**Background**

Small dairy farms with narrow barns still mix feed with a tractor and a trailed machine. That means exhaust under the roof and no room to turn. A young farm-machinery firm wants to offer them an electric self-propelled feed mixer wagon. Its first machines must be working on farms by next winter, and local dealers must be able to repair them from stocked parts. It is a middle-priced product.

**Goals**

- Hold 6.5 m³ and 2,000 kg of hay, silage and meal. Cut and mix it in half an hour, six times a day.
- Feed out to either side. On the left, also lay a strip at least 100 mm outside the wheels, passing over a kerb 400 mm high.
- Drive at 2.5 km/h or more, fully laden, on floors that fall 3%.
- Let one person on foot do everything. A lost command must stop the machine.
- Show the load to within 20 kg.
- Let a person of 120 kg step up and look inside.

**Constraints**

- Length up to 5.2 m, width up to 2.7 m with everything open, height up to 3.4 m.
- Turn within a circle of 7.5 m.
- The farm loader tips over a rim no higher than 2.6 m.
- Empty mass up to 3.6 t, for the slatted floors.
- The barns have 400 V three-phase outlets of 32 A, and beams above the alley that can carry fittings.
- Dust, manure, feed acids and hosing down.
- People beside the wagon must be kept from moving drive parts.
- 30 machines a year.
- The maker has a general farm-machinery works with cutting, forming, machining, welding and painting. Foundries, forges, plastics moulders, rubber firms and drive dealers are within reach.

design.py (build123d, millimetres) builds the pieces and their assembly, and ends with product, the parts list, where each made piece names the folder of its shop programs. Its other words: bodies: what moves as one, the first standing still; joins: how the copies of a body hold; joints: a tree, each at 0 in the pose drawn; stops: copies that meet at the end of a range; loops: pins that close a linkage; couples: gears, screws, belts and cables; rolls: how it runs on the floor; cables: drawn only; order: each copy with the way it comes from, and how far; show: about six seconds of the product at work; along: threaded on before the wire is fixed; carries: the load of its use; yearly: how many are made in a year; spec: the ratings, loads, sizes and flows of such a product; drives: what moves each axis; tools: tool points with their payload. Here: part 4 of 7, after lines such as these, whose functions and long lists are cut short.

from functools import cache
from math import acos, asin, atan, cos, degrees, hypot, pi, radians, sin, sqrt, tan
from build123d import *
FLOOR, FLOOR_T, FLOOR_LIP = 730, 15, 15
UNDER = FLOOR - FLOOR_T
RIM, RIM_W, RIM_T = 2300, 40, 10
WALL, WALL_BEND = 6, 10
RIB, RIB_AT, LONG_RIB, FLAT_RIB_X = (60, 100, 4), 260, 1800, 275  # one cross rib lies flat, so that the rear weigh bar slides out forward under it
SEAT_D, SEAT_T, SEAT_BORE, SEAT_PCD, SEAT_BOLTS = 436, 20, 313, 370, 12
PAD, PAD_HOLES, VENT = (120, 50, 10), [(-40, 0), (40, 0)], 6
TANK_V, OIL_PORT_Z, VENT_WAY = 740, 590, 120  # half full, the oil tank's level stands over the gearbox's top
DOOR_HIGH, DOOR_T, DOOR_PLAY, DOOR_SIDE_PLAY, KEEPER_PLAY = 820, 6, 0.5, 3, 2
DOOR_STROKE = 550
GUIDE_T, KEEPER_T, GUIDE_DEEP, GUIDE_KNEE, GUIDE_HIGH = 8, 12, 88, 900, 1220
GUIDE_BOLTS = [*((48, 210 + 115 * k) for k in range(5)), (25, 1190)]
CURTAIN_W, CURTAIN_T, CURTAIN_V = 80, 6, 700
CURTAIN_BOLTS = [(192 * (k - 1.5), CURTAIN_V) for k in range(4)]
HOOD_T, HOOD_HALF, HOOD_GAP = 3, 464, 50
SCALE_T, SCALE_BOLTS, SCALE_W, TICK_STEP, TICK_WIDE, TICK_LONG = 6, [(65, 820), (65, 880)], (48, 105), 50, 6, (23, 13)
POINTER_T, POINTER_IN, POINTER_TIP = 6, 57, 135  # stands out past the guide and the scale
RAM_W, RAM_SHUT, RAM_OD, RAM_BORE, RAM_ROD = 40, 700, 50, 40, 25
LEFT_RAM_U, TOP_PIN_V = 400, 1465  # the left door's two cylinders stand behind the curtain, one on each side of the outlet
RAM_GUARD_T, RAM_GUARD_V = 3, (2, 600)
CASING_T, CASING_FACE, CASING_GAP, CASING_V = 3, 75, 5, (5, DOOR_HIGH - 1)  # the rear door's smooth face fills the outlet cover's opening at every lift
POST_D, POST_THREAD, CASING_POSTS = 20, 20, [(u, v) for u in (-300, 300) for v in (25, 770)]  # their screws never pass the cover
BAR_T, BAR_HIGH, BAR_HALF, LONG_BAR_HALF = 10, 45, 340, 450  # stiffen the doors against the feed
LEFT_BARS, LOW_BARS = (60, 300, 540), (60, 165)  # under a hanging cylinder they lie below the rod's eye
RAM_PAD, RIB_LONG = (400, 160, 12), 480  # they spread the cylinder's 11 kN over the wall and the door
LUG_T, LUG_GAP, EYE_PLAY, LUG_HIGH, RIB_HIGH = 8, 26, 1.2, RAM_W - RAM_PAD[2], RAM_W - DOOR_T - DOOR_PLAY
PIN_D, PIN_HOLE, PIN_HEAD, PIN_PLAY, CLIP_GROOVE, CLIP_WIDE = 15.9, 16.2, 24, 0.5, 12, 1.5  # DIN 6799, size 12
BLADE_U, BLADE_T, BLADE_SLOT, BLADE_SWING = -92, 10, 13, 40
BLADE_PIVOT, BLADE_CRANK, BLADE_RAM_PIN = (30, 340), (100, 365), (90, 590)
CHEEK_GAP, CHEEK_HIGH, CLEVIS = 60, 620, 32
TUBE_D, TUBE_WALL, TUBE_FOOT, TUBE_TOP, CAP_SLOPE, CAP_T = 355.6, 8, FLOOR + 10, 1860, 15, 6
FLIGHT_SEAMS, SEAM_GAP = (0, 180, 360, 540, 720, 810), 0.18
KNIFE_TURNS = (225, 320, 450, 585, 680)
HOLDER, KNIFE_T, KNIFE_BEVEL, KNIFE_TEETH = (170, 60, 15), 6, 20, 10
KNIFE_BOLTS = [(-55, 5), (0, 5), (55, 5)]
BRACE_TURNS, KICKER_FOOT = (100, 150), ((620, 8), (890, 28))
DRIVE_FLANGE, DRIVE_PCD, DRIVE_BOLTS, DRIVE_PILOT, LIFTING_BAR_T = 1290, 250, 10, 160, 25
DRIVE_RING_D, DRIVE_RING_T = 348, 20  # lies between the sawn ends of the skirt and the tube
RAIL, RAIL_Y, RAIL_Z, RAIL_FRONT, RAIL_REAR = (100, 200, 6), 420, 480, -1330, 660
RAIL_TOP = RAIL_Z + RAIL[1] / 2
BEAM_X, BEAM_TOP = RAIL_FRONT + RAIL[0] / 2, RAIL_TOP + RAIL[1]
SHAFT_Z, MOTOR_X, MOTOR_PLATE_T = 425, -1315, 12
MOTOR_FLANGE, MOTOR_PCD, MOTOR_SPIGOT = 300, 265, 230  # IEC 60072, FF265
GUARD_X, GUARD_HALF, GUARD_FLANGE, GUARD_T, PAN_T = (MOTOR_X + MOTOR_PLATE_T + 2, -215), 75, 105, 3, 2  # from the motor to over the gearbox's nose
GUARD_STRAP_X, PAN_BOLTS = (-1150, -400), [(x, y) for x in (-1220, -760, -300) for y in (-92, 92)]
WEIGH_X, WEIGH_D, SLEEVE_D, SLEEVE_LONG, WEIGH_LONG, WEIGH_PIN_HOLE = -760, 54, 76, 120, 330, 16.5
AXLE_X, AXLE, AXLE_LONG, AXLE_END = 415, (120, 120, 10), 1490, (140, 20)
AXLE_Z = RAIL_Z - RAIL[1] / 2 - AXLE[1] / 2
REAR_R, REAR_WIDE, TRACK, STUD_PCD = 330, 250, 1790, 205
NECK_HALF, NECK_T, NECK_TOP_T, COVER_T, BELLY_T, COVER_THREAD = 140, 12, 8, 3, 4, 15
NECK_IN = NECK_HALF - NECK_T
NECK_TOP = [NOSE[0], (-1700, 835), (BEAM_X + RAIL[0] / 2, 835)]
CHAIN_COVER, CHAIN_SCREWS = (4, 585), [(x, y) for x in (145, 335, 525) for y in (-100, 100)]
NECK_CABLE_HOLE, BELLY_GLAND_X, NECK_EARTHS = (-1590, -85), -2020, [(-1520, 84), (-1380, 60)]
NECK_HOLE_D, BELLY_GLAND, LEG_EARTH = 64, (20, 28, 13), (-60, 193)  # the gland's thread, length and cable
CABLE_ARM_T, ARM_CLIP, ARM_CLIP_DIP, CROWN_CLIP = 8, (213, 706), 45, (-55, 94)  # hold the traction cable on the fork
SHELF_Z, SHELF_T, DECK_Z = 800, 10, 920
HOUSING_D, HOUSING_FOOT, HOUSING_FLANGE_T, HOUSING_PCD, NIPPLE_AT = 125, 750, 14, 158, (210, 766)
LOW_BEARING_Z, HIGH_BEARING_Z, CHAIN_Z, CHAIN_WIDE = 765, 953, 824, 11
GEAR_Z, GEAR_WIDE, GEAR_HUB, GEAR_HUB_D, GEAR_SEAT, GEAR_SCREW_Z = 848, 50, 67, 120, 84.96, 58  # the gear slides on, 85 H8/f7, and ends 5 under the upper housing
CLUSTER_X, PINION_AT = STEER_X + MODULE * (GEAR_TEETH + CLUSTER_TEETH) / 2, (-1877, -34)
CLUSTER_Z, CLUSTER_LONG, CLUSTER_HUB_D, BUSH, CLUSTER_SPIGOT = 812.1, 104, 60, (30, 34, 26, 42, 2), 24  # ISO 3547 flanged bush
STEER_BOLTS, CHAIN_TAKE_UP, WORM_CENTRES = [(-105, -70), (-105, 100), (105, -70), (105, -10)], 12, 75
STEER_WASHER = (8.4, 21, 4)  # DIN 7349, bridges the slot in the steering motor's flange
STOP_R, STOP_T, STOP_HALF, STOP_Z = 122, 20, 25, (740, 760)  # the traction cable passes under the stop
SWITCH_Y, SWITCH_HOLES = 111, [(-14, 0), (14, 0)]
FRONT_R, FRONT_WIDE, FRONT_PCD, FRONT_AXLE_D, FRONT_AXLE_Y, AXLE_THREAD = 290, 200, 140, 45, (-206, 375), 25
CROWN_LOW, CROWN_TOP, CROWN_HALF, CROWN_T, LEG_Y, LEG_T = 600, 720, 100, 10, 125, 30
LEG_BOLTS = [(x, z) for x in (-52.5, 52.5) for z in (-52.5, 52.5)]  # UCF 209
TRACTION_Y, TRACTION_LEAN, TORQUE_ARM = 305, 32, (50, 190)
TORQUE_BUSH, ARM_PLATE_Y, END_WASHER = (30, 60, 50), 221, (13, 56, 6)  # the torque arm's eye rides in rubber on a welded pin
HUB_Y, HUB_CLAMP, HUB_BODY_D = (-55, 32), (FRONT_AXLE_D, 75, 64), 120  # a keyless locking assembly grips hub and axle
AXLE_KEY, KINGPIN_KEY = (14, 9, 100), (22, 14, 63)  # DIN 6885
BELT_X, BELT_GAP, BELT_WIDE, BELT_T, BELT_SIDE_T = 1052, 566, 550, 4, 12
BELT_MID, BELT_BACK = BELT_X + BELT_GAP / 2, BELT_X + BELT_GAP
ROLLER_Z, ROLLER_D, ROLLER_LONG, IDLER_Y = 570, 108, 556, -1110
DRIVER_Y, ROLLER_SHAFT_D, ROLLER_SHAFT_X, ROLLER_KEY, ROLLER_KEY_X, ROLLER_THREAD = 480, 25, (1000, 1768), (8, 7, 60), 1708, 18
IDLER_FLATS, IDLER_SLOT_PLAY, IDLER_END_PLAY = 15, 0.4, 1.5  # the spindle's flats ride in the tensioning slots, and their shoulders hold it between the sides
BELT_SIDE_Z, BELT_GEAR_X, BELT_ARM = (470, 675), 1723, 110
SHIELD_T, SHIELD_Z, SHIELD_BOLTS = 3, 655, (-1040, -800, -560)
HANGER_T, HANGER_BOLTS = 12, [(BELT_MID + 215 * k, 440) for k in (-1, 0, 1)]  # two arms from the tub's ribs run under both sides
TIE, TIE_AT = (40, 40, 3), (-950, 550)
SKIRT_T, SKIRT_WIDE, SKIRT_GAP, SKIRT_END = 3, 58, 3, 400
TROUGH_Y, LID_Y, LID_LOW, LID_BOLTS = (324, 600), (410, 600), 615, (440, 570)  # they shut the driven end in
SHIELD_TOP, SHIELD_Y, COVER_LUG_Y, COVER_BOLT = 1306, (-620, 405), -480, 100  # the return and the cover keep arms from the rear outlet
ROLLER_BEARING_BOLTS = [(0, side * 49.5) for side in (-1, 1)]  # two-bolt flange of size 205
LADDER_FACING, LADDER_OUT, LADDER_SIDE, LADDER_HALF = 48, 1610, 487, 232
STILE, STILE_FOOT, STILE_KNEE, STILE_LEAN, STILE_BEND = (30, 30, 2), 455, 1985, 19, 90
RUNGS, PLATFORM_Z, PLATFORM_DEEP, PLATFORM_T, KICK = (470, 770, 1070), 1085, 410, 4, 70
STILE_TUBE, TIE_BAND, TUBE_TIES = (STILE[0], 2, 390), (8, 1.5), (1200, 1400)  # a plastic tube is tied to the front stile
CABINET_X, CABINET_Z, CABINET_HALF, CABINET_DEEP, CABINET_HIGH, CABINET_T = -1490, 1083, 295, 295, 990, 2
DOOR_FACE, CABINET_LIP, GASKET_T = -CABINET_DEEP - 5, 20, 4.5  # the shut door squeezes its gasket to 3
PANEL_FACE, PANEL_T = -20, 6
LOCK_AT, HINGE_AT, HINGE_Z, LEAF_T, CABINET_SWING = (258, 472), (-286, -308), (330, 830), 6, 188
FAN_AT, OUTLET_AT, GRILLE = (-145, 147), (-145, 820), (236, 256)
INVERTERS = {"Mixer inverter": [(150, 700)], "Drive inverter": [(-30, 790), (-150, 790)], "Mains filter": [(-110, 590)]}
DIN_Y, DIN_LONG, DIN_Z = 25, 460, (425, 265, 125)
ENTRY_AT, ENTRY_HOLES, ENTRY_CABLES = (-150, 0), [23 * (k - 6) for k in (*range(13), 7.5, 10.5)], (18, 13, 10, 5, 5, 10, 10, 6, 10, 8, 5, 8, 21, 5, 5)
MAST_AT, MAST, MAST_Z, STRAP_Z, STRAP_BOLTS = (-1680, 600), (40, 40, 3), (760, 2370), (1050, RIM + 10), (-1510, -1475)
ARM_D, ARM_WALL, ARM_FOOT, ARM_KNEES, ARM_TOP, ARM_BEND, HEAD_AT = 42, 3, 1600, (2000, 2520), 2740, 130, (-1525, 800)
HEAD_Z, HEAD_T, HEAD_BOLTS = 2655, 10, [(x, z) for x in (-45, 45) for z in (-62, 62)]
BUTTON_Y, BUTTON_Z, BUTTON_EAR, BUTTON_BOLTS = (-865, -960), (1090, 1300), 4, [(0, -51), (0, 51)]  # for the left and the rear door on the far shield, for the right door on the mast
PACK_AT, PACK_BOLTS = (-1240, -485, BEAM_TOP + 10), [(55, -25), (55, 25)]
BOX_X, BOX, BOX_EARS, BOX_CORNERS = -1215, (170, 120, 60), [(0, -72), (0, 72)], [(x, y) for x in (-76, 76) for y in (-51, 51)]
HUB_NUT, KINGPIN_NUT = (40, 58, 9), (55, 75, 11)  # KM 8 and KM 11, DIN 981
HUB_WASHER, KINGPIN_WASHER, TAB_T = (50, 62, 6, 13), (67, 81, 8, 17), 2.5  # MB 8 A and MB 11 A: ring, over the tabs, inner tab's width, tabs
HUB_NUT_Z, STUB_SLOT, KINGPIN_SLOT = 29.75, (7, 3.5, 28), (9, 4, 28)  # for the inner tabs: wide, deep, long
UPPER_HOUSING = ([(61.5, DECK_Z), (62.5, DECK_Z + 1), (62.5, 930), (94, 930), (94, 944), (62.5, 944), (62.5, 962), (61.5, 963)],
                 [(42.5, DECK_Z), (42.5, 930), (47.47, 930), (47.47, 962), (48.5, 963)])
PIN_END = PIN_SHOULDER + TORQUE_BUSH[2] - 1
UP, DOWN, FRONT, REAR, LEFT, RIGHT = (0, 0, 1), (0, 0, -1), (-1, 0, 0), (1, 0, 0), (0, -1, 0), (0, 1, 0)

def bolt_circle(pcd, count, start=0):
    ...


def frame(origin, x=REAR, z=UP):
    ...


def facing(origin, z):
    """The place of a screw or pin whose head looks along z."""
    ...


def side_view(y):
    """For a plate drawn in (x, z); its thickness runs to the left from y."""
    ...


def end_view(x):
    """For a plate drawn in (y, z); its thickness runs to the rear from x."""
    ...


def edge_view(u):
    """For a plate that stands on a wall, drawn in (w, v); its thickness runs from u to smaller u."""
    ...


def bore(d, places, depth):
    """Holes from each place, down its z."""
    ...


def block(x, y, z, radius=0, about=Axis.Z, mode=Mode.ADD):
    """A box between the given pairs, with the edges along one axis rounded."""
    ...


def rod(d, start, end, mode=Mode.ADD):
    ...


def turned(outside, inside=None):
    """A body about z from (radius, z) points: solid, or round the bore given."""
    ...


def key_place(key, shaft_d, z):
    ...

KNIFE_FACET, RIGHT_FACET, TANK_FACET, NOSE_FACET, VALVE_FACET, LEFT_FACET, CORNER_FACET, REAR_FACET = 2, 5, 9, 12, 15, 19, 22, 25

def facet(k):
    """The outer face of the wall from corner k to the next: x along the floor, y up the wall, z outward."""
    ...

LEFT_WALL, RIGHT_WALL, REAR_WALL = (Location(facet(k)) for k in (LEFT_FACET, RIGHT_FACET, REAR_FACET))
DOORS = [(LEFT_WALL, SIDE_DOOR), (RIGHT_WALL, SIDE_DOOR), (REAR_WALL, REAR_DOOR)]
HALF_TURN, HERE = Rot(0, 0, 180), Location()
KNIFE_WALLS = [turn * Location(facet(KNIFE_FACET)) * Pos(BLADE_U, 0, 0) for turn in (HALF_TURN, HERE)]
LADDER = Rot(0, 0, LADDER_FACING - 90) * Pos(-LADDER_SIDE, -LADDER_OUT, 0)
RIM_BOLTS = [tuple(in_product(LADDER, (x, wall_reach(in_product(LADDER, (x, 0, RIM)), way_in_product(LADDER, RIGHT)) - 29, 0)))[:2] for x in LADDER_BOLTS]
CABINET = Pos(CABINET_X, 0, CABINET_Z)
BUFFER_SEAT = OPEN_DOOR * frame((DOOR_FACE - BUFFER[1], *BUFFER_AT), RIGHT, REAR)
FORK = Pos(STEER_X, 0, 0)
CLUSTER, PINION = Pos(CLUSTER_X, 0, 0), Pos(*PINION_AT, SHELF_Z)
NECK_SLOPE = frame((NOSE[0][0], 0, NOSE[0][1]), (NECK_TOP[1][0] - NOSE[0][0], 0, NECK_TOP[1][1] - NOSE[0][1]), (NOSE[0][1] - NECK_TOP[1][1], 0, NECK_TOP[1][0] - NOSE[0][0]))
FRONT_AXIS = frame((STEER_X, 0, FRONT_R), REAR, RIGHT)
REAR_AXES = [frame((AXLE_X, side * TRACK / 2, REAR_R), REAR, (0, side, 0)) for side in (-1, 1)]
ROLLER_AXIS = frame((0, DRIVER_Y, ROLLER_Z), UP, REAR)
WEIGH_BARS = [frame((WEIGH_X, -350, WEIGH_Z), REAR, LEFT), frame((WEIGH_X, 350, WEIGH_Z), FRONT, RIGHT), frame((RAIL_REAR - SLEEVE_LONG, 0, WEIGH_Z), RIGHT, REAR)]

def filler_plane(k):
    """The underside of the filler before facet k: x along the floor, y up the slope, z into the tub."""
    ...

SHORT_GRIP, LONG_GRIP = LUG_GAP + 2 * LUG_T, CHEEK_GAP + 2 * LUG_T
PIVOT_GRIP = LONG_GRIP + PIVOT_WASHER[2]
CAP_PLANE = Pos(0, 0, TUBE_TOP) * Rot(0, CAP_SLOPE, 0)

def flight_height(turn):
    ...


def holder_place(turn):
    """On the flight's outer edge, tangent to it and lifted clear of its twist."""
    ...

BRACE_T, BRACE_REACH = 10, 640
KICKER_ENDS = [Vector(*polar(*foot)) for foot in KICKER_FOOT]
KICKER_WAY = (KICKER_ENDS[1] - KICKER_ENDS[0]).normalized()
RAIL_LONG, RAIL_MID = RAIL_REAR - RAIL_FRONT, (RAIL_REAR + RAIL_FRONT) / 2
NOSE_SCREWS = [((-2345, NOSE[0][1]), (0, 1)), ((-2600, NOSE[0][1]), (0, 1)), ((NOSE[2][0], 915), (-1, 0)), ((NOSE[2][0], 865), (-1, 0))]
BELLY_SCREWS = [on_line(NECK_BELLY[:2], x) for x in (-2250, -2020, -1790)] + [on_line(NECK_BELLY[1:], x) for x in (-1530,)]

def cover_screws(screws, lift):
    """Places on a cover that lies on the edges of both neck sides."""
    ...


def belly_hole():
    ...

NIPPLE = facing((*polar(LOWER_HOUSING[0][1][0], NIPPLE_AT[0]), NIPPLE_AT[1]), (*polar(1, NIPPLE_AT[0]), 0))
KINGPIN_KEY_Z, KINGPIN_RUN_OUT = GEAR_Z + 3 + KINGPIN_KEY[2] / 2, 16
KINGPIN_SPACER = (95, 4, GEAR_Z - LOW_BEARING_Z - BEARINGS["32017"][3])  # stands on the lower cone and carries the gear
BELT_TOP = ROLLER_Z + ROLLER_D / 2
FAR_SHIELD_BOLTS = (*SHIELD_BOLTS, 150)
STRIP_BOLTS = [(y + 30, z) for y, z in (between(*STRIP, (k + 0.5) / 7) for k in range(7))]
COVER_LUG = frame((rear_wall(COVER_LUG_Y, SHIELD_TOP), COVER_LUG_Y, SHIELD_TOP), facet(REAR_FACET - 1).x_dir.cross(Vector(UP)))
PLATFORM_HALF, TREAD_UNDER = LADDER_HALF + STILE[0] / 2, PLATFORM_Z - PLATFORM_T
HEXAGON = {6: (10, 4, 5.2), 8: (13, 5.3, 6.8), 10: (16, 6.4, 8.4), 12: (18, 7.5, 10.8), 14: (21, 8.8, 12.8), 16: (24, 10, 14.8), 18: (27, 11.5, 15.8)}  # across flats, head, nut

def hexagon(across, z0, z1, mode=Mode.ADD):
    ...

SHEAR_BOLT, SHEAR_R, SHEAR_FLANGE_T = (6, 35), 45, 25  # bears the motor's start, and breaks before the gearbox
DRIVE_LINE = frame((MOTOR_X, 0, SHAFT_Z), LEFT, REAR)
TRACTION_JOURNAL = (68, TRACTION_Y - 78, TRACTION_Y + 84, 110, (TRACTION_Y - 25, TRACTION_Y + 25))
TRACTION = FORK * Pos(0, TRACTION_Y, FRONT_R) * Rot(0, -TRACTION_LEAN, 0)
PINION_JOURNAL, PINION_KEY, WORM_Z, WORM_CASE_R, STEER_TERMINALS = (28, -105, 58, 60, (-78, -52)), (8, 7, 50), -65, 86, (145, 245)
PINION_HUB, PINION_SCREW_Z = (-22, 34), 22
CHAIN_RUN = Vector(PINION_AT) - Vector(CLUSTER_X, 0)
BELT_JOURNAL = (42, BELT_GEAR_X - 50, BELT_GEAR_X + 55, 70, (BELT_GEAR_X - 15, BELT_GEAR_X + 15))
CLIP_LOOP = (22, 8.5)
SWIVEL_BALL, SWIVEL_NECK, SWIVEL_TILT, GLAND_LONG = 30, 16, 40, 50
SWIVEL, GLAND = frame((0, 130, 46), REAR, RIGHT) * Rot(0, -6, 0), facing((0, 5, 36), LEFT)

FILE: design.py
@cache
def make_swivel_cup():
    """With its inlet it follows the barn's trailing cable, which hangs slack from runners on an overhead rail."""
    mouth = SWIVEL_BALL * cos(radians(SWIVEL_TILT) + asin(SWIVEL_NECK / SWIVEL_BALL))
    with BuildPart() as part:
        block((-58, 58), (-75, 75), (0, 6), 6)
        block((-28, 28), (5, 95), (6, 66), 10, Axis.Y)  # terminal box
        add(SWIVEL * turned([(24, -48), (38, -24), (38, mouth)]))
        with Locations(SWIVEL):
            Sphere(SWIVEL_BALL + 0.04, mode=Mode.SUBTRACT)
        bore(32, [GLAND], 14)
        bore(9, [(*at, 6) for at in HEAD_BOLTS], 6)
    return part.part


@cache
def make_swivel_inlet():
    with BuildPart() as part:
        Sphere(SWIVEL_BALL)
        add(turned([(SWIVEL_NECK, 0), (SWIVEL_NECK, 48), (30, 70), (44, 90), (44, 140), (52, 142), (52, 156), (44, 158), (44, 190), (35, 192), (35, 255)]))
        block((-78, -40), (-20, 20), (168, 235), 6, Axis.Y)  # takes the cable's strain relief
        rod(12, (-62, -20, 215), (-62, 20, 215), Mode.SUBTRACT)
        rod(61.5, (0, 0, 188), (0, 0, 255), Mode.SUBTRACT)  # IEC 60309, 63 A, five poles
    return part.part


@cache
def make_supply_gland():
    with BuildPart() as part:
        add(turned([(16, -10), (16, 0), (18, 0), (18, GLAND_LONG - 6), (14, GLAND_LONG)]))
        hexagon(36.5, 0, 6)
        hexagon(36.5, 18, GLAND_LONG - 10)
        rod(ENTRY_CABLES[12] + 0.2, (0, 0, -10), (0, 0, GLAND_LONG), Mode.SUBTRACT)
    return part.part


@cache
def make_belly_gland():
    d, long, cable_d = BELLY_GLAND
    with BuildPart() as part:
        add(turned([(d / 2, -9), (d / 2, 0), (11.5, 0), (11.5, long - 4), (9, long)]))
        hexagon(24, 0, 4)
        hexagon(24, 11, long - 7)
        rod(cable_d + 0.2, (0, 0, -9), (0, 0, long), Mode.SUBTRACT)
    return part.part


@cache
def make_gland_nut():
    with BuildPart() as part:
        hexagon(24, 0, 4)
        rod(BELLY_GLAND[0], (0, 0, 0), (0, 0, 4), Mode.SUBTRACT)
    return part.part


# ---------------------------------------------------------------- where each copy stands
def on(places, points, z=0):
    """Places at height z over the given points of each frame."""
    return [place * Pos(*point, z) for place in places for point in points]


def on_panel(x, y, z):
    return CABINET * frame((x, y, z), LEFT, FRONT)


def lug_pair(wall, u, at, turn=0):
    return [wall * edge_view(face) * Pos(*at, 0) * Rot(0, 0, turn) for face in (u - LUG_GAP / 2, u + LUG_GAP / 2 + LUG_T)]


def rib_pair(wall, u, eye, base):
    """Both run from the rod's eye toward the cylinder's base."""
    turn = HERE if base > eye else Pos(0, 0, LUG_T) * FLIP
    return [wall * edge_view(face) * Pos(RAM_W - RIB_HIGH, eye, 0) * turn for face in (u - CHEEK_GAP / 2, u + CHEEK_GAP / 2 + LUG_T)]


def door_bars(wall, heights):
    return [wall * frame((0, v + BAR_T / 2, DOOR_PLAY + DOOR_T), REAR, LEFT) for v in heights]


def clips(pins, grip):
    return [pin * Pos(0, 0, 0.1 - grip - PIN_PLAY - CLIP_WIDE) for pin in pins]


FLIP, SIDES = Rot(180, 0, 0), (-1, 1)
RAM_ENDS = [*((LEFT_WALL, side * LEFT_RAM_U, LUG_HIGH, LUG_HIGH + RAM_SHUT) for side in SIDES),
            *((wall, 0, TOP_PIN_V, TOP_PIN_V - RAM_SHUT - DOOR_STROKE) for wall in (RIGHT_WALL, REAR_WALL))]
RAMS = [wall * frame((u, base, RAM_W), FRONT if u < 0 else REAR, (0, eye - base, 0)) for wall, u, base, eye in RAM_ENDS]  # the ports look away from the outlet
BLADE_RAMS = [wall * frame((0, *BLADE_RAM_PIN[::-1]), REAR, (0, BLADE_CRANK[1] - BLADE_RAM_PIN[1], BLADE_CRANK[0] - BLADE_RAM_PIN[0])) for wall in KNIFE_WALLS]
LUG_PINS = [wall * frame((u, base, RAM_W), DOWN, FRONT if u > 0 else REAR) * Pos(0, 0, SHORT_GRIP / 2) for wall, u, base, _ in RAM_ENDS]
EYE_PINS = [wall * frame((u, eye, RAM_W), (0, eye - base, 0), FRONT if u > 0 else REAR) * Pos(0, 0, LONG_GRIP / 2) for wall, u, base, eye in RAM_ENDS]
PIVOT_PINS, BLADE_PINS = ([wall * frame((-LONG_GRIP / 2, v, w), DOWN, FRONT) for wall in KNIFE_WALLS] for w, v in (BLADE_PIVOT, BLADE_RAM_PIN))
WEIGH_PINS = [bar * frame((SLEEVE_D / 2, 0, z), way, REAR) for z, way in ((SLEEVE_LONG / 2, LEFT), (WEIGH_LONG - SLEEVE_LONG / 2, RIGHT)) for bar in WEIGH_BARS]
CLEVIS_PINS = [wall * frame((-CLEVIS / 2, *BLADE_CRANK[::-1]), DOWN, FRONT) for wall in KNIFE_WALLS]
HOLDERS = [holder_place(turn) for turn in KNIFE_TURNS]
PADS = [Location(facet(k)) * Pos(u, v, 0) for k, u, v in ((TANK_FACET, 63, TANK_V), (NOSE_FACET, -70, 1480), (VALVE_FACET, 0, 65))]
PADS.append(HALF_TURN * PADS[-1])
TANK, ANTENNA, *VALVES = (pad * Pos(0, 0, PAD[2]) for pad in PADS)
SCALES = [(wall, half, side) for (wall, half), side in zip(DOORS, (-1, 1, 1))]  # on the front guides of the side doors
AXLE_BEARINGS = [FRONT_AXIS * turn * Pos(0, 0, LEG_Y + LEG_T) for turn in (FLIP, HERE)]
ROLLER_BEARINGS = [ROLLER_AXIS * Pos(0, 0, BELT_X - BELT_SIDE_T) * FLIP, ROLLER_AXIS * Pos(0, 0, BELT_BACK + BELT_SIDE_T)]
JACKS = [frame((x, IDLER_Y + 55, ROLLER_Z), way, RIGHT) for x, way in ((BELT_X - BELT_SIDE_T, FRONT), (BELT_BACK + BELT_SIDE_T, REAR))]
IDLER = frame((BELT_MID, IDLER_Y, ROLLER_Z), UP, REAR)
MIXER_MOTOR = frame((MOTOR_X, 0, SHAFT_Z), LEFT, FRONT)
CHAIN_JACK = PINION * frame((-WORM_CASE_R - 12, 0, 0), DOWN, FRONT)  # pushes the steering motor back against the pull of the chain
SWITCHES = [FORK * Pos(0, side * SWITCH_Y, SHELF_Z) * FLIP for side in SIDES]
JUNCTION = frame((BOX_X, -RAIL_Y - RAIL[0] / 2, RAIL_Z), REAR, LEFT)
HEAD = frame((HEAD_AT[0], HEAD_AT[1] - ARM_D / 2, HEAD_Z), REAR, LEFT)
DOOR_BUTTONS = [*(frame((BELT_BACK + BELT_SIDE_T + SHIELD_T, y, BUTTON_Z[0]), RIGHT, REAR) for y in BUTTON_Y),
                frame((MAST_AT[0], MAST_AT[1] + MAST[1] / 2, BUTTON_Z[1]), FRONT, RIGHT)]
GRILLES = [CABINET * frame((FAN_AT[0], -CABINET_HALF, FAN_AT[1]), REAR, LEFT), CABINET * frame((OUTLET_AT[0], CABINET_HALF, OUTLET_AT[1]), FRONT, RIGHT)]
ENTRY = CABINET * Pos(*ENTRY_AT, 0) * FLIP
DIN_RAILS = [on_panel(PANEL_FACE, DIN_Y, z) for z in DIN_Z]
LOCK = on_panel(DOOR_FACE, *LOCK_AT)
DEVICES = {name: [on_panel(PANEL_FACE, *at) for at in places] for name, places in INVERTERS.items()}
BEAM_END, BELT_FRONT = RAIL_Y + RAIL[0] / 2, BELT_X - BELT_SIDE_T
INNER_BEARINGS, OUTER_BEARINGS = [axis * Pos(0, 0, -95) for axis in REAR_AXES], [axis * Pos(0, 0, HUB_NUT_Z) * FLIP for axis in REAR_AXES]
LOW_BEARING, HIGH_BEARING = FORK * Pos(0, 0, LOW_BEARING_Z), FORK * Pos(0, 0, HIGH_BEARING_Z) * FLIP

RED, BLACK, ANTHRACITE, GREY_BLUE = "#9c111c paint", "#17191c paint", "#272d34 paint", "#6c8499 paint"
S355, S235, DC01, C45, ALLOY, STAINLESS = "structural steel S355", "mild steel S235", "steel DC01", "steel C45", "alloy steel 42CrMo4", "stainless steel 304"
AT, PIECES = {}, {}


def made(name, material, finish, places):
    AT[name], PIECES[name] = places, {"folder": name.lower().replace(" ", "_"), "material": material, "finish": finish}


def bought(name, what, places, finish=None, **more):
    AT[name], PIECES[name] = places, {"bought": what, **({"finish": finish} if finish else {}), **more}


def thread(d, pitch, start, end, male=False):
    return {"male": male, "d": d, "pitch": pitch, "from": start, "to": end}


def tapped(d, pitch, points, z0, z1, male=False):
    return [thread(d, pitch, (*at, z0), (*at, z1), male) for at in points]


# Screws are of class 8.8. Those without a lock nut or a toothed washer are set with medium thread locker, which is not drawn
# tub
made("Floor half", S355, RED, [Pos(0, 0, FLOOR - FLOOR_T / 2) * turn for turn in (HERE, FLIP)])
made("Gearbox seat", S355, RED, [Pos(0, 0, UNDER - SEAT_T)])
made("Long rib", S355, RED, [frame((0, side * RIB_AT, UNDER - RIB[1] / 2), RIGHT, REAR) for side in (1, -1)])
made("Cross rib", S355, RED, [frame((x, y, UNDER - RIB[1] / 2), REAR, RIGHT) if x < 0 or y else frame((FLAT_RIB_X, 0, UNDER - RIB[0] / 2), UP, RIGHT)
                              for y in (0, 2 * RIB_AT, -2 * RIB_AT) for x in (-RIB_AT, RIB_AT)])
made("Weigh saddle", S355, RED, [bar * Pos(0, 0, z) for bar in WEIGH_BARS for z in (WEIGH_LONG - SLEEVE_LONG + 10, WEIGH_LONG - 22)])
made("Weigh sleeve", S355, BLACK, [bar * Pos(0, 0, z) for z in (0, WEIGH_LONG - SLEEVE_LONG) for bar in WEIGH_BARS])
made("Side panel", S355, RED, [HERE, HALF_TURN])
made("Knife panel", S355, RED, [HALF_TURN, HERE])
made("Corner panel", S355, RED, [HERE, HALF_TURN])
made("Front panel", S355, RED, [HERE])
made("Rear panel", S355, RED, [HERE])
made("Pocket cheek", S355, RED, [wall * edge_view(u) for wall in KNIFE_WALLS for u in (-BLADE_SLOT / 2, BLADE_SLOT / 2 + WALL)])
made("Knife filler", S355, RED, [turn * Location(filler_plane(KNIFE_FACET)) for turn in (HALF_TURN, HERE)])
made("Corner filler", S355, RED, [turn * Location(filler_plane(CORNER_FACET)) for turn in (HERE, HALF_TURN)])
made("Front rim", S235, RED, [Pos(0, 0, RIM - RIM_T / 2) * turn for turn in (HERE, FLIP)])
made("Rear rim", S235, RED, AT["Front rim"])
made("Wall pad", S235, RED, PADS)
# doors
made("Side sill", S355, RED, [wall * frame((0, 0, 0), REAR, LEFT) for wall in (LEFT_WALL, RIGHT_WALL)])
made("Rear sill", S355, RED, [REAR_WALL * frame((0, 0, 0), REAR, LEFT)])
made("Door guide", S355, RED, [wall * edge_view(u) for wall, half in DOORS for u in (-half, half + GUIDE_T)])
made("Door keeper", S235, RED, [wall * edge_view(u) for wall, half in DOORS for u in (KEEPER_T - half, half)])
made("Curtain bar", S235, RED, [wall * Pos(0, 0, CURTAIN_W - 8) for wall in (LEFT_WALL, RIGHT_WALL)])
made("Side door", S355, RED, [wall * Pos(0, 0, DOOR_PLAY) for wall in (LEFT_WALL, RIGHT_WALL)])
made("Rear door", S355, RED, [REAR_WALL * Pos(0, 0, DOOR_PLAY)])
made("Door bar", S355, RED, door_bars(LEFT_WALL, LEFT_BARS) + door_bars(REAR_WALL, LOW_BARS))
made("Long door bar", S355, RED, door_bars(RIGHT_WALL, LOW_BARS))
made("Ram guard", S235, RED, [LEFT_WALL * frame((0, v, 0), (side, 0, 0), (0, -side, 0)) for side, v in zip(SIDES, RAM_GUARD_V)])
made("Door hood", S235, RED, [LEFT_WALL * edge_view(HOOD_HALF)])
made("Casing post", S235, RED, on([REAR_WALL], CASING_POSTS, DOOR_PLAY + DOOR_T))
made("Door casing", S235, RED, [REAR_WALL])
made("Door pointer", S235, RED, [wall * frame((side * (half - POINTER_IN), DOOR_HIGH + POINTER_T, 0), REAR, LEFT) for wall, half, side in SCALES])
made("Half hood", S235, RED, [RIGHT_WALL * edge_view(u) for u in (-HOOD_GAP, HOOD_HALF)])
made("Door rib", S355, RED, [rib for wall, u, base, eye in RAM_ENDS for rib in rib_pair(wall, u, eye, base)])
made("Ram pad", S355, RED, [wall * Pos(0, TOP_PIN_V, 0) for wall in (RIGHT_WALL, REAR_WALL)])
made("Ram lug", S355, RED, [lug for wall, u, base, _ in RAM_ENDS for lug in (lug_pair(wall, u, (RAM_W, 0), 90) if u else lug_pair(wall, u, (RAM_PAD[2], base)))])
made("Curtain", "rubber EPDM", "black rubber", [wall * Pos(0, 0, CURTAIN_W) for wall in (LEFT_WALL, RIGHT_WALL)])
made("Door scale", S355, "#2a3f9a paint", [wall * edge_view(side * (half + GUIDE_T) + SCALE_T * (side > 0)) for wall, half, side in SCALES])
made("Lug pin", C45, "zinc steel", LUG_PINS)
made("Long pin", C45, "zinc steel", EYE_PINS + BLADE_PINS + WEIGH_PINS)
made("Clevis pin", C45, "zinc steel", CLEVIS_PINS)
bought("Pin clip", "DIN6799 12", clips(AT["Long pin"], LONG_GRIP) + clips(LUG_PINS, SHORT_GRIP) + clips(CLEVIS_PINS, CLEVIS) + clips(PIVOT_PINS, PIVOT_GRIP))
DOOR_RAM, BLADE_RAM = "hydraulic cylinder 40/25 x 550, double acting, 160 bar", "hydraulic cylinder 40/25 x 55 with clevis, double acting, 160 bar"
bought("Door cylinder", DOOR_RAM, RAMS, BLACK, material="steel", grams=4900)
bought("Door rod", DOOR_RAM, [ram * Pos(0, 0, out) for ram, out in zip(RAMS, (0, 0, DOOR_STROKE, DOOR_STROKE))], "chrome", material="steel", grams=2800)
bought("Keeper bolt", "ISO4017 M10x20", [wall * facing((side * (half + GUIDE_T), v, w), (side, 0, 0)) for wall, half in DOORS for side in SIDES for w, v in GUIDE_BOLTS])
bought("Curtain washer", "washer ISO 7093 8.4 x 24 x 2", on(AT["Curtain"], CURTAIN_BOLTS, CURTAIN_T), "zinc steel", material="steel")
bought("Curtain screw", "ISO7380 M8x16", on(AT["Curtain"], CURTAIN_BOLTS, CURTAIN_T + 2))
bought("Casing screw", "ISO7380 M8x16", on([REAR_WALL], CASING_POSTS, CASING_FACE))
bought("Scale bolt", "ISO4017 M6x12", [wall * facing((side * (half + GUIDE_T + SCALE_T), v, w), (side, 0, 0)) for wall, half, side in SCALES for w, v in SCALE_BOLTS])
# counter knives
made("Knife cheek", S355, RED, [wall * edge_view(u) for wall in KNIFE_WALLS for u in (-CHEEK_GAP / 2, CHEEK_GAP / 2 + LUG_T)])
made("Knife cap", S235, RED, [wall * frame((0, CHEEK_HIGH + 6, 0), REAR, LEFT) for wall in KNIFE_WALLS])
made("Counter knife", "wear steel 450 HB", RED, [wall * edge_view(BLADE_T / 2) for wall in KNIFE_WALLS])
made("Pivot pin", ALLOY, "zinc steel", PIVOT_PINS)
bought("Pivot washer", "ISO7089 M16", on(PIVOT_PINS, [(0, 0)], -PIVOT_GRIP))
made("Knife spacer", S235, "zinc steel", [wall * facing((side * (BLADE_T / 2 + EYE_PLAY / 4), *BLADE_PIVOT[::-1]), (side, 0, 0)) for wall in KNIFE_WALLS for side in SIDES])
bought("Knife cylinder", BLADE_RAM, BLADE_RAMS, BLACK, material="steel", grams=2100)
bought("Knife rod", BLADE_RAM, BLADE_RAMS, "chrome", material="steel", grams=1100)
# auger
FLIGHTS = ("First flight", "Second flight", "Third flight", "Fourth flight", "Top flight")
made("Auger skirt", S355, RED, [Pos(0, 0, TUBE_FOOT)])
made("Auger tube", S355, RED, [HERE])
for flight_name, seam in zip(FLIGHTS, FLIGHT_SEAMS):
    made(flight_name, S355, RED, [Rot(0, 0, seam) * Pos(0, 0, flight_height(seam))])
made("Drive ring", S355, RED, [Pos(0, 0, DRIVE_FLANGE)])
made("Lifting bar", S355, RED, [CAP_PLANE * Pos(0, 0, -LIFTING_BAR_T)])
made("Auger cap", S355, RED, [CAP_PLANE])
made("Flight brace", S355, RED, [Rot(0, 0, turn) * Pos(0, 0, flight_height(turn)) * side_view(BRACE_T) for turn in BRACE_TURNS])
made("Kicker", S355, RED, [frame(KICKER_ENDS[0], KICKER_WAY, KICKER_WAY.cross(Vector(UP)))])
made("Knife holder", S355, RED, HOLDERS)
made("Auger knife", ALLOY, "blackened steel", on(HOLDERS, [(0, 0)], HOLDER[2]))
bought("Knife bolt", "ISO4017 M12x20", on(HOLDERS, KNIFE_BOLTS, HOLDER[2] + KNIFE_T))
bought("Cap bolt", "ISO4017 M16x30", [CAP_PLANE * Pos(0, 0, CAP_T)])
bought("Auger screw", "ISO4762 M16x40", on([HERE], bolt_circle(DRIVE_PCD, DRIVE_BOLTS), DRIVE_FLANGE + DRIVE_RING_T))
# mixer drive
GEARBOX, GEARED_MOTOR = "right-angle planetary gearbox 18:1, 12 kNm, tapered roller output, vented from its top", "helical gear motor 15 kW 400 V 29 A, 2.7:1, 540 rpm"
bought("Gearbox case", GEARBOX, [HERE], BLACK, material="cast iron", grams=125000)
bought("Gearbox input", GEARBOX, [DRIVE_LINE], "steel", material="steel", grams=4000)
bought("Gearbox output", GEARBOX, [HERE], "steel", material="steel", grams=46000, threads=tapped(16, 2, bolt_circle(DRIVE_PCD, DRIVE_BOLTS), DRIVE_FLANGE, DRIVE_FLANGE - 28))
bought("Gearbox bolt", "ISO4017 M16x40", [Pos(x, y, UNDER - SEAT_T - 22) * FLIP for x, y in bolt_circle(SEAT_PCD, SEAT_BOLTS, 15)])
bought("Mixer motor", GEARED_MOTOR, [MIXER_MOTOR], GREY_BLUE, material="cast iron", grams=142000, threads=tapped(12, 1.75, bolt_circle(MOTOR_PCD, 4, 45), 0, 18))
bought("Mixer shaft", GEARED_MOTOR, [MIXER_MOTOR], "steel", material="steel", grams=3000)
bought("Motor bolt", "ISO4017 M12x30", on([DRIVE_LINE], bolt_circle(MOTOR_PCD, 4, 45), MOTOR_PLATE_T))
bought("Jointed shaft", f"telescopic cardan shaft 1 3/8 inch with clamp yokes and shear bolt M{SHEAR_BOLT[0]} 8.8, which breaks at 650 Nm", [DRIVE_LINE], "#d9a21b paint", material="steel", grams=14000)
bought("Oil tank", "gear oil expansion tank 2 l", [TANK], "#d8dde0 plastic", material="HDPE", grams=1900)
# frame
made("Frame rail", S355, BLACK, [frame((RAIL_MID, side * RAIL_Y, RAIL_Z), RIGHT, REAR) for side in SIDES])
made("Front beam", S355, BLACK, [frame((BEAM_X, 0, RAIL_TOP + RAIL[1] / 2), REAR, RIGHT)])
made("Rear beam", S355, BLACK, [frame((RAIL_REAR - RAIL[0] / 2, 0, RAIL_Z), REAR, RIGHT)])
made("End cap", S235, BLACK, [frame((x, side * RAIL_Y, RAIL_Z), (0, way, 0), (way, 0, 0)) for side in SIDES for x, way in ((RAIL_FRONT, -1), (RAIL_REAR, 1))]
     + [frame((BEAM_X, side * BEAM_END, RAIL_TOP + RAIL[1] / 2), (-side, 0, 0), (0, side, 0)) for side in SIDES])
made("Frame gusset", S355, BLACK, [Pos(BEAM_X + RAIL[0] / 2, 0, RAIL_TOP) * side_view(side * RAIL_Y + 5) for side in SIDES])
made("Sleeve arch", S355, BLACK, [bar * Pos(0, 0, z) for bar in WEIGH_BARS for z in (24, 104)])
made("Motor plate", S355, BLACK, [Pos(0, 0, SHAFT_Z) * end_view(MOTOR_X)])
PAN = Pos(0, 0, SHAFT_Z - GUARD_HALF - GUARD_T - PAN_T)
made("Shaft guard", S235, BLACK, [Pos(0, 0, SHAFT_Z)])
made("Guard strap", S235, BLACK, [Pos(0, 0, SHAFT_Z) * end_view(x) for x in GUARD_STRAP_X])
made("Guard pan", S235, BLACK, [PAN])
bought("Pan bolt", "ISO4017 M6x16", [place * FLIP for place in on([PAN], PAN_BOLTS)])
bought("Pan nut", "ISO7040 M6", on([PAN], PAN_BOLTS, PAN_T + GUARD_T))
made("Pack shelf", S235, BLACK, [Pos(*PACK_AT[:2], BEAM_TOP)])
made("Axle tube", S355, BLACK, [frame((AXLE_X, 0, AXLE_Z), REAR, RIGHT)])
made("Axle end", S355, BLACK, [Pos(AXLE_X, 0, AXLE_Z) * turn * side_view(-AXLE_LONG / 2) for turn in (HERE, HALF_TURN)])
made("Axle saddle", S355, BLACK, [Pos(AXLE_X, side * RAIL_Y, AXLE_Z) * turn * side_view(5) for side in SIDES for turn in (HERE, HALF_TURN)])
made("Stub axle", S355, BLACK, REAR_AXES)
made("Neck side", S355, BLACK, [side_view(y) for y in (-NECK_IN, NECK_HALF)])
made("Neck top", S355, BLACK, [HERE])
made("Neck tie", S355, BLACK, [HERE])
made("Neck shelf", S355, BLACK, [Pos(0, 0, SHELF_Z)])
made("Bearing deck", S355, BLACK, [FORK * Pos(0, 0, DECK_Z)])
made("Steering stop", S355, BLACK, [FORK * end_view(-STOP_R)])
made("Nose cover", S235, BLACK, [HERE])
made("Chain cover", S235, BLACK, [NECK_SLOPE])
made("Belly cover", S235, BLACK, [HERE])
bought("Nose screw", "ISO7380 M6x16", cover_screws(NOSE_SCREWS, COVER_T))
bought("Cover screw", "ISO7380 M6x12", on([NECK_SLOPE], CHAIN_SCREWS, COVER_T))
bought("Belly screw", "ISO7380 M6x16", cover_screws(BELLY_SCREWS, BELLY_T))
bought("Neck grommet", "cable grommet for a 64 mm hole", [Pos(*NECK_CABLE_HOLE, NECK_TOP[1][1])], "black rubber", material="rubber EPDM")
bought("Belly gland", "cable gland M20 x 1.5 with strain relief", [belly_hole()], "nickel", material="brass", threads=tapped(BELLY_GLAND[0], 1.5, [(0, 0)], 0, -9, True))
bought("Gland nut", "lock nut M20 x 1.5", [belly_hole() * Pos(0, 0, -BELLY_T) * FLIP], "nickel", material="brass", threads=tapped(BELLY_GLAND[0], 1.5, [(0, 0)], 0, 4))
# rear wheels
bought("Rear hub", "wheel hub 6 x M18 x 1.5, PCD 205", REAR_AXES, BLACK, material="ductile iron", grams=11000, threads=tapped(18, 1.5, bolt_circle(STUD_PCD, 6), 8, 36, True))
for bearing_name, number, places in (("Inner", "30211", INNER_BEARINGS), ("Outer", "30208", OUTER_BEARINGS), ("Lower", "32017", [LOW_BEARING]), ("Upper", "32012", [HIGH_BEARING])):
    for ring_name in ("cone", "cup"):
        bought(f"{bearing_name} {ring_name}", f"{ring_name} of the tapered roller bearing {number}", places, "steel", material="bearing steel")
bought("Hub seal", "shaft seal 70 x 100 x 8", on(REAR_AXES, [(0, 0)], -109), "black rubber", material="rubber NBR", grams=60)
bought("Hub washer", "tab washer MB 8 A", on(REAR_AXES, [(0, 0)], HUB_NUT_Z), "steel", material="steel")
bought("Hub nut", "slotted shaft nut KM 8, M40 x 1.5", on(AT["Hub washer"], [(0, 0)], TAB_T), "steel", material="steel", threads=tapped(HUB_NUT[0], 1.5, [(0, 0)], 0, HUB_NUT[2]))
bought("Hub cap", "grease cap 80", REAR_AXES, BLACK, material="steel")
bought("Rear wheel", "wheel with implement tyre 27 x 10-15.3", REAR_AXES, "#c3c7cc paint", material="steel", grams=17000)
bought("Rear tyre", "wheel with implement tyre 27 x 10-15.3", REAR_AXES, "black rubber", material="rubber NR", grams=21000)
bought("Wheel nut", "wheel nut M18 x 1.5", on(REAR_AXES, bolt_circle(STUD_PCD, 6), 13), "blackened steel", material="steel", threads=tapped(18, 1.5, [(0, 0)], 0, HEXAGON[18][2]))
# steering
STEER_MOTOR, GEAR = "self-locking worm gear motor 0.55 kW 400 V, frame 80, 75 mm centres, 80:1, 150 Nm, on a slotted flange", FORK * HALF_TURN  # the key and its screw look toward the open nose
made("Lower housing", S355, "zinc steel", [FORK])
made("Upper housing", S355, "zinc steel", [FORK])
made("Kingpin", S355, BLACK, [GEAR])
made("Kingpin spacer", S235, "zinc steel", [FORK * Pos(0, 0, GEAR_Z - KINGPIN_SPACER[2])])
made("Kingpin gear", ALLOY, "blackened steel", [GEAR * Pos(0, 0, GEAR_Z)])
made("Cluster pinion", ALLOY, "blackened steel", [CLUSTER * Pos(0, 0, CLUSTER_Z)])
made("Cluster pin", ALLOY, "steel", [CLUSTER])
bought("Lower housing bolt", "ISO4017 M10x60", [place * FLIP for place in on([FORK], bolt_circle(HOUSING_PCD, 6), HOUSING_FOOT)])
bought("Upper housing bolt", "ISO4017 M10x25", on([FORK], bolt_circle(HOUSING_PCD, 6), DECK_Z + SHELF_T + HOUSING_FLANGE_T))
bought("Kingpin seal", "shaft seal 100 x 130 x 10", [FORK * Pos(0, 0, HOUSING_FOOT + 1)], "black rubber", material="rubber NBR", grams=90)
bought("Grease nipple", "grease nipple DIN 71412 A M6", [FORK * NIPPLE], "zinc steel", material="steel", threads=tapped(6, 1, [(0, 0)], 0, -5.5, True))
bought("Kingpin cap", "grease cap 95", [FORK * Pos(0, 0, UPPER_HOUSING[0][-1][1])], "zinc steel", material="steel")
bought("Kingpin key", "parallel key DIN 6885 AB 22 x 14 x 63", [GEAR * key_place(KINGPIN_KEY, GEAR_SEAT, KINGPIN_KEY_Z)], "steel", material="steel")
bought("Gear screw", "ISO4026 M8x12", [GEAR * facing((GEAR_SEAT / 2 + 0.4 * KINGPIN_KEY[1] + 12, 0, GEAR_Z + GEAR_SCREW_Z), REAR)])
bought("Kingpin washer", "tab washer MB 11 A", [GEAR * Pos(0, 0, HIGH_BEARING_Z)], "steel", material="steel")
bought("Kingpin nut", "slotted shaft nut KM 11, M55 x 2", on(AT["Kingpin washer"], [(0, 0)], TAB_T), "steel", material="steel", threads=tapped(KINGPIN_NUT[0], 2, [(0, 0)], 0, KINGPIN_NUT[2]))
bought("Cluster bush", "flanged bronze bush ISO 3547 with PTFE lining, 30 x 34 x 26", [CLUSTER * Pos(0, 0, z) * turn for z, turn in ((CLUSTER_Z, HERE), (CLUSTER_Z + CLUSTER_LONG, FLIP))], "bronze", material="phosphor bronze")
bought("Cluster washer", "heavy washer DIN 7349 13 x 30 x 6", [CLUSTER * Pos(0, 0, SHELF_Z) * FLIP], "zinc steel", material="steel")
bought("Cluster bolt", "ISO4017 M12x25", on(AT["Cluster washer"], [(0, 0)], 6))
bought("Chain wheel", "plate wheel 12B-1, 30 teeth, bore 60", [CLUSTER * Pos(0, 0, CHAIN_Z)], "steel", material="steel")
bought("Pinion sprocket", "sprocket 12B-1, 13 teeth, bore 28", [Pos(*PINION_AT, CHAIN_Z)], "steel", material="steel", threads=[thread(8, 1.25, (-28, 0, PINION_SCREW_Z), (-14, 0, PINION_SCREW_Z))])
bought("Pinion screw", "ISO4026 M8x12", [AT["Pinion sprocket"][0] * facing((-26, 0, PINION_SCREW_Z), FRONT)])
bought("Steering chain", "roller chain 12B-1, 64 links with a joining link", [frame((CLUSTER_X, 0, CHAIN_Z), CHAIN_RUN)], "blackened steel", material="steel", grams=1450)
bought("Steering motor", STEER_MOTOR, [PINION], GREY_BLUE, material="aluminium", grams=19000)
bought("Steering shaft", STEER_MOTOR, [PINION], "steel", material="steel", grams=1000)

bought("Steering washer", "heavy washer DIN 7349 8.4 x 21 x 4", [PINION * Pos(x, y, -10) * FLIP for x, y in STEER_BOLTS], "zinc steel", material="steel")
bought("Steering screw", "ISO4762 M8x25", on(AT["Steering washer"], [(0, 0)], STEER_WASHER[2]))
bought("Chain jack bolt", "ISO4017 M10x50", on([CHAIN_JACK], [(17, 0)], 38))
bought("Limit switch", "inductive limit switch 24 V, range 6 mm, 40 x 24 x 12", SWITCHES, "#d8a520 plastic", material="PBT", grams=60)
bought("Switch screw", "ISO4762 M4x16", on(SWITCHES, SWITCH_HOLES, 7.5))
# fork and front wheel
DRIVE_MOTOR, AXLE_BEARING = "helical-bevel gear motor 3 kW 400 V with spring brake, 52:1, hollow shaft 45", "flange bearing UCF 209"
made("Fork crown", S355, BLACK, [FORK])
made("Crown floor", S355, BLACK, [FORK * Pos(0, 0, CROWN_LOW)])
made("Fork leg", S355, BLACK, [FORK * Pos(0, 0, FRONT_R) * side_view(y) for y in (-LEG_Y, LEG_Y + LEG_T)])
made("Switch flag", S235, BLACK, [FORK * Pos(0, 0, CROWN_TOP) * side_view(4)])
made("Stop lug", S355, BLACK, [FORK * side_view(y) for y in (STOP_T - STOP_R, STOP_R)])
made("Torque pin", S355, BLACK, [FORK * frame((TORQUE_ARM[0], LEG_Y + LEG_T, FRONT_R + TORQUE_ARM[1]), REAR, RIGHT)])
made("Cable arm", S235, BLACK, [FORK * side_view(-CLIP_LOOP[1])])
made("Front axle", ALLOY, "blackened steel", [FRONT_AXIS])
made("Front hub", S355, "zinc steel", [FRONT_AXIS])
made("Axle spacer", S235, "zinc steel", [FRONT_AXIS * Pos(0, 0, HUB_Y[0]) * FLIP])
made("End washer", S235, "zinc steel", [FRONT_AXIS * Pos(0, 0, FRONT_AXLE_Y[0] - 1) * FLIP, AT["Torque pin"][0] * Pos(0, 0, PIN_END + 1)])
bought("Hub clamp", "self-centring keyless locking assembly 45 x 75 x 64 with eight screws M8, 3200 Nm", [FRONT_AXIS * Pos(0, 0, HUB_Y[1])], "steel", material="steel", grams=1350)
bought("Axle key", "parallel key DIN 6885 A 14 x 9 x 100", [FRONT_AXIS * key_place(AXLE_KEY, FRONT_AXLE_D, TRACTION_Y)], "steel", material="steel")
bought("Front wheel", "wheel with solid industrial tyre 23 x 9-10", [FRONT_AXIS], "#c3c7cc paint", material="steel", grams=9000)
bought("Front tyre", "wheel with solid industrial tyre 23 x 9-10", [FRONT_AXIS], "black rubber", material="rubber NR", grams=39000)
bought("Wheel bolt", "ISO4017 M12x25", [FRONT_AXIS * Pos(x, y, -48) * FLIP for x, y in bolt_circle(FRONT_PCD, 6)])
bought("Axle bearing", AXLE_BEARING, AXLE_BEARINGS, BLACK, material="cast iron", grams=1700)
bought("Axle bearing ring", AXLE_BEARING, AXLE_BEARINGS, "steel", material="bearing steel", grams=600, threads=[thread(8, 1.25, (-29, 0, 45), (-22.5, 0, 45))])
bought("Axle set screw", "ISO4026 M8x8", [place * facing((-FRONT_AXLE_D / 2 - 8, 0, 45), FRONT) for place in AXLE_BEARINGS])
bought("Axle bearing bolt", "ISO4017 M14x35", on(AXLE_BEARINGS, LEG_BOLTS, 16))
bought("Traction motor", DRIVE_MOTOR, [TRACTION], "#86a3b8 paint", material="cast iron", grams=62000)
bought("Traction shaft", DRIVE_MOTOR, [FRONT_AXIS], "steel", material="steel", grams=4000)
bought("Torque bush", "rubber-metal bush 30 x 60 x 50, 15 kN radial", on(AT["Torque pin"], [(0, 0)], ARM_PLATE_Y - LEG_Y - LEG_T), "black rubber", material="rubber NR", grams=380)
bought("Torque arm bolt", "ISO4017 M12x25", on(AT["End washer"][1:], [(0, 0)], END_WASHER[2]))
bought("Washer bolt", "ISO4017 M12x25", on(AT["End washer"][:1], [(0, 0)], END_WASHER[2]))
bought("Axle end bolt", "ISO4017 M12x35", [FRONT_AXIS * Pos(0, 0, TRACTION_JOURNAL[2])])
CABLE_CLIPS = [FORK * frame((ARM_CLIP[0], -CLIP_LOOP[1], ARM_CLIP[1]), FRONT, RIGHT) * Rot(0, 0, ARM_CLIP_DIP), FORK * frame((*CROWN_CLIP, CROWN_TOP), FRONT, UP)]
bought("Cable clip", "rubber-lined cable clamp 13 mm", CABLE_CLIPS, "zinc steel", material="steel")
bought("Clip bolt", "ISO4017 M8x12", on(CABLE_CLIPS, [(0, 0)], 2))
# belt
BELT_MOTOR, ROLLER_BEARING, IDLER_ROLLER = "worm gear motor 0.75 kW 400 V, 7.5:1, hollow shaft 25", "two-bolt flange bearing of size 205 for M10 bolts", f"crowned conveyor roller 108 x 556 on ball bearings, spindle 20 with flats of {IDLER_FLATS}"
HANGER_Y = (-RIB_AT - RIB[0] / 2, RIB_AT + RIB[0] / 2 + HANGER_T)  # their right faces, against which the bearers lie
SKIRT_LIP = (BELT_GAP / 2 - SKIRT_WIDE / sqrt(2), BELT_TOP + BELT_T + SKIRT_GAP)
made("Belt hanger", S355, RED, [side_view(y) for y in HANGER_Y])
made("Cover lug", S235, RED, [COVER_LUG])
made("Belt side", S235, ANTHRACITE, [end_view(BELT_FRONT), end_view(BELT_BACK)])
made("Belt bed", S235, ANTHRACITE, [side_view(DRIVER_Y - 85)])
made("Belt bearer", S235, ANTHRACITE, [side_view(y + HANGER_T) for y in HANGER_Y])
made("Belt tie", S235, ANTHRACITE, [frame((BELT_MID, *TIE_AT), RIGHT, REAR)])
made("Belt skirt", S235, ANTHRACITE, [frame((BELT_MID + side * SKIRT_LIP[0], (IDLER_Y + SKIRT_END) * (side > 0), SKIRT_LIP[1]), (0, -side, 0), (-side, 0, 1)) for side in SIDES])
made("Belt plough", S235, ANTHRACITE, [HERE])
made("Roller trough", S235, ANTHRACITE, [end_view(BELT_X)])
made("Roller lid", S235, ANTHRACITE, [Pos(BELT_MID, 0, 0)])
made("Jack lug", S355, BLACK, [*JACKS, CHAIN_JACK])
made("Roller shell", S235, BLACK, [ROLLER_AXIS * Pos(0, 0, BELT_MID - ROLLER_LONG / 2)])
made("Roller disc", S235, BLACK, [ROLLER_AXIS * Pos(0, 0, BELT_MID - 4 + side * (ROLLER_LONG / 2 - 9)) for side in SIDES])
made("Roller shaft", S355, BLACK, [ROLLER_AXIS])
made("Near shield", STAINLESS, "stainless steel", [end_view(BELT_FRONT - SHIELD_T)])
made("Shield strip", STAINLESS, "stainless steel", [end_view(BELT_FRONT - 2 * SHIELD_T)])
made("Far shield", S355, ANTHRACITE, [HERE])
made("Outlet cover", S355, ANTHRACITE, [Pos(0, 0, SHIELD_TOP)])
bought("Roller lagging", "crowned rubber lagging sleeve 89 x 108 x 556, cold bonded", [ROLLER_AXIS * Pos(0, 0, BELT_MID)], "black rubber", material="rubber NBR", grams=1800)
bought("Belt", "conveyor belt, fabric with green NBR covers, 550 wide, with hook lacing", [Pos(0, (DRIVER_Y + IDLER_Y) / 2, ROLLER_Z) * end_view(BELT_MID)], "#2f6e58 rubber", material="rubber NBR", grams=9500)
bought("Idler roller", IDLER_ROLLER, [IDLER], "zinc steel", material="steel", grams=5500)
bought("Idler axle", IDLER_ROLLER, [IDLER], "zinc steel", material="steel", grams=1600)
bought("Jack bolt", "ISO4017 M10x100", on(JACKS, [(17, 0)], 55))
bought("Jack nut", "ISO4032 M10", on(AT["Jack lug"], [(17, 0)], 12))
bought("Roller bearing", ROLLER_BEARING, ROLLER_BEARINGS, BLACK, material="cast iron", grams=450)
bought("Roller bearing ring", ROLLER_BEARING, ROLLER_BEARINGS, "steel", material="bearing steel", grams=180, threads=[thread(6, 1, (-17, 0, 31.5), (-12.5, 0, 31.5))])
bought("Roller set screw", "ISO4026 M6x6", [place * facing((-ROLLER_SHAFT_D / 2 - 6, 0, 31.5), FRONT) for place in ROLLER_BEARINGS])
bought("Roller bearing bolt", "ISO4017 M10x25", on(ROLLER_BEARINGS, ROLLER_BEARING_BOLTS, 13))
bought("Roller key", "parallel key DIN 6885 A 8 x 7 x 60", [ROLLER_AXIS * key_place(ROLLER_KEY, ROLLER_SHAFT_D, ROLLER_KEY_X)], "steel", material="steel")
bought("Belt motor", BELT_MOTOR, [Pos(BELT_GEAR_X, DRIVER_Y, ROLLER_Z)], GREY_BLUE, material="aluminium", grams=15000)
bought("Belt motor shaft", BELT_MOTOR, [ROLLER_AXIS], "steel", material="steel", grams=1200)
bought("Belt arm bolt", "ISO4017 M10x55", [facing((BELT_JOURNAL[1], DRIVER_Y + BELT_ARM, ROLLER_Z), REAR)])
bought("Roller end bolt", "ISO4017 M8x25", [ROLLER_AXIS * Pos(0, 0, BELT_JOURNAL[2])])
bought("Hanger bolt", "ISO4017 M12x25", [facing((x, y - HANGER_T, z), LEFT) for y in HANGER_Y for x, z in HANGER_BOLTS])
bought("Cover bolt", "ISO4017 M8x12", [COVER_LUG * Pos(COVER_BOLT, 0, SHIELD_T)])
bought("Shield bolt", "ISO4017 M8x12", [facing((BELT_FRONT - SHIELD_T, y, SHIELD_Z), FRONT) for y in SHIELD_BOLTS + LID_BOLTS]
       + [facing((BELT_BACK + BELT_SIDE_T + SHIELD_T, y, SHIELD_Z), REAR) for y in FAR_SHIELD_BOLTS + LID_BOLTS])
bought("Strip bolt", "ISO4017 M6x16", [facing((BELT_FRONT - 2 * SHIELD_T, *at), FRONT) for at in STRIP_BOLTS], "blackened steel")
bought("Strip nut", "ISO7040 M6", [facing((BELT_FRONT, *at), REAR) for at in STRIP_BOLTS])
# ladder
made("Ladder stile", S235, RED, [LADDER * Pos(side * LADDER_HALF, 0, 0) for side in SIDES])
made("Ladder rung", S235, RED, [LADDER * frame((0, 0, z), RIGHT, REAR) for z in RUNGS])
made("Ladder head", S235, RED, [Pos(0, 0, RIM)])
made("Platform", S355, RED, [LADDER * Pos(0, 0, TREAD_UNDER)])
made("Platform gusset", S235, RED, [LADDER * end_view(PLATFORM_HALF - 6)])
made("Platform bearer", S235, RED, [LADDER * end_view(2 - PLATFORM_HALF)])
made("Buffer tab", S235, RED, [LADDER])
bought("Door buffer", "rubber buffer 40 x 40 with a stud M8", [BUFFER_SEAT], "black rubber", material="rubber NR", grams=80, threads=tapped(8, 1.25, [(0, 0)], 0, -10, True))
bought("Stile tube", "black plastic pipe 30 x 2 x 390", [LADDER * Pos(STILE[0] - LADDER_HALF, 0, RUNGS[-1] + STILE[1] / 2)], "#26272b plastic", material="PVC")
bought("Tube tie", "cable tie 8 x 200", [LADDER * Pos(-LADDER_HALF, 0, z) for z in TUBE_TIES], "black plastic", material="PA6")
bought("Ladder bolt", "ISO4017 M8x16", on([HERE], RIM_BOLTS, RIM + 6))
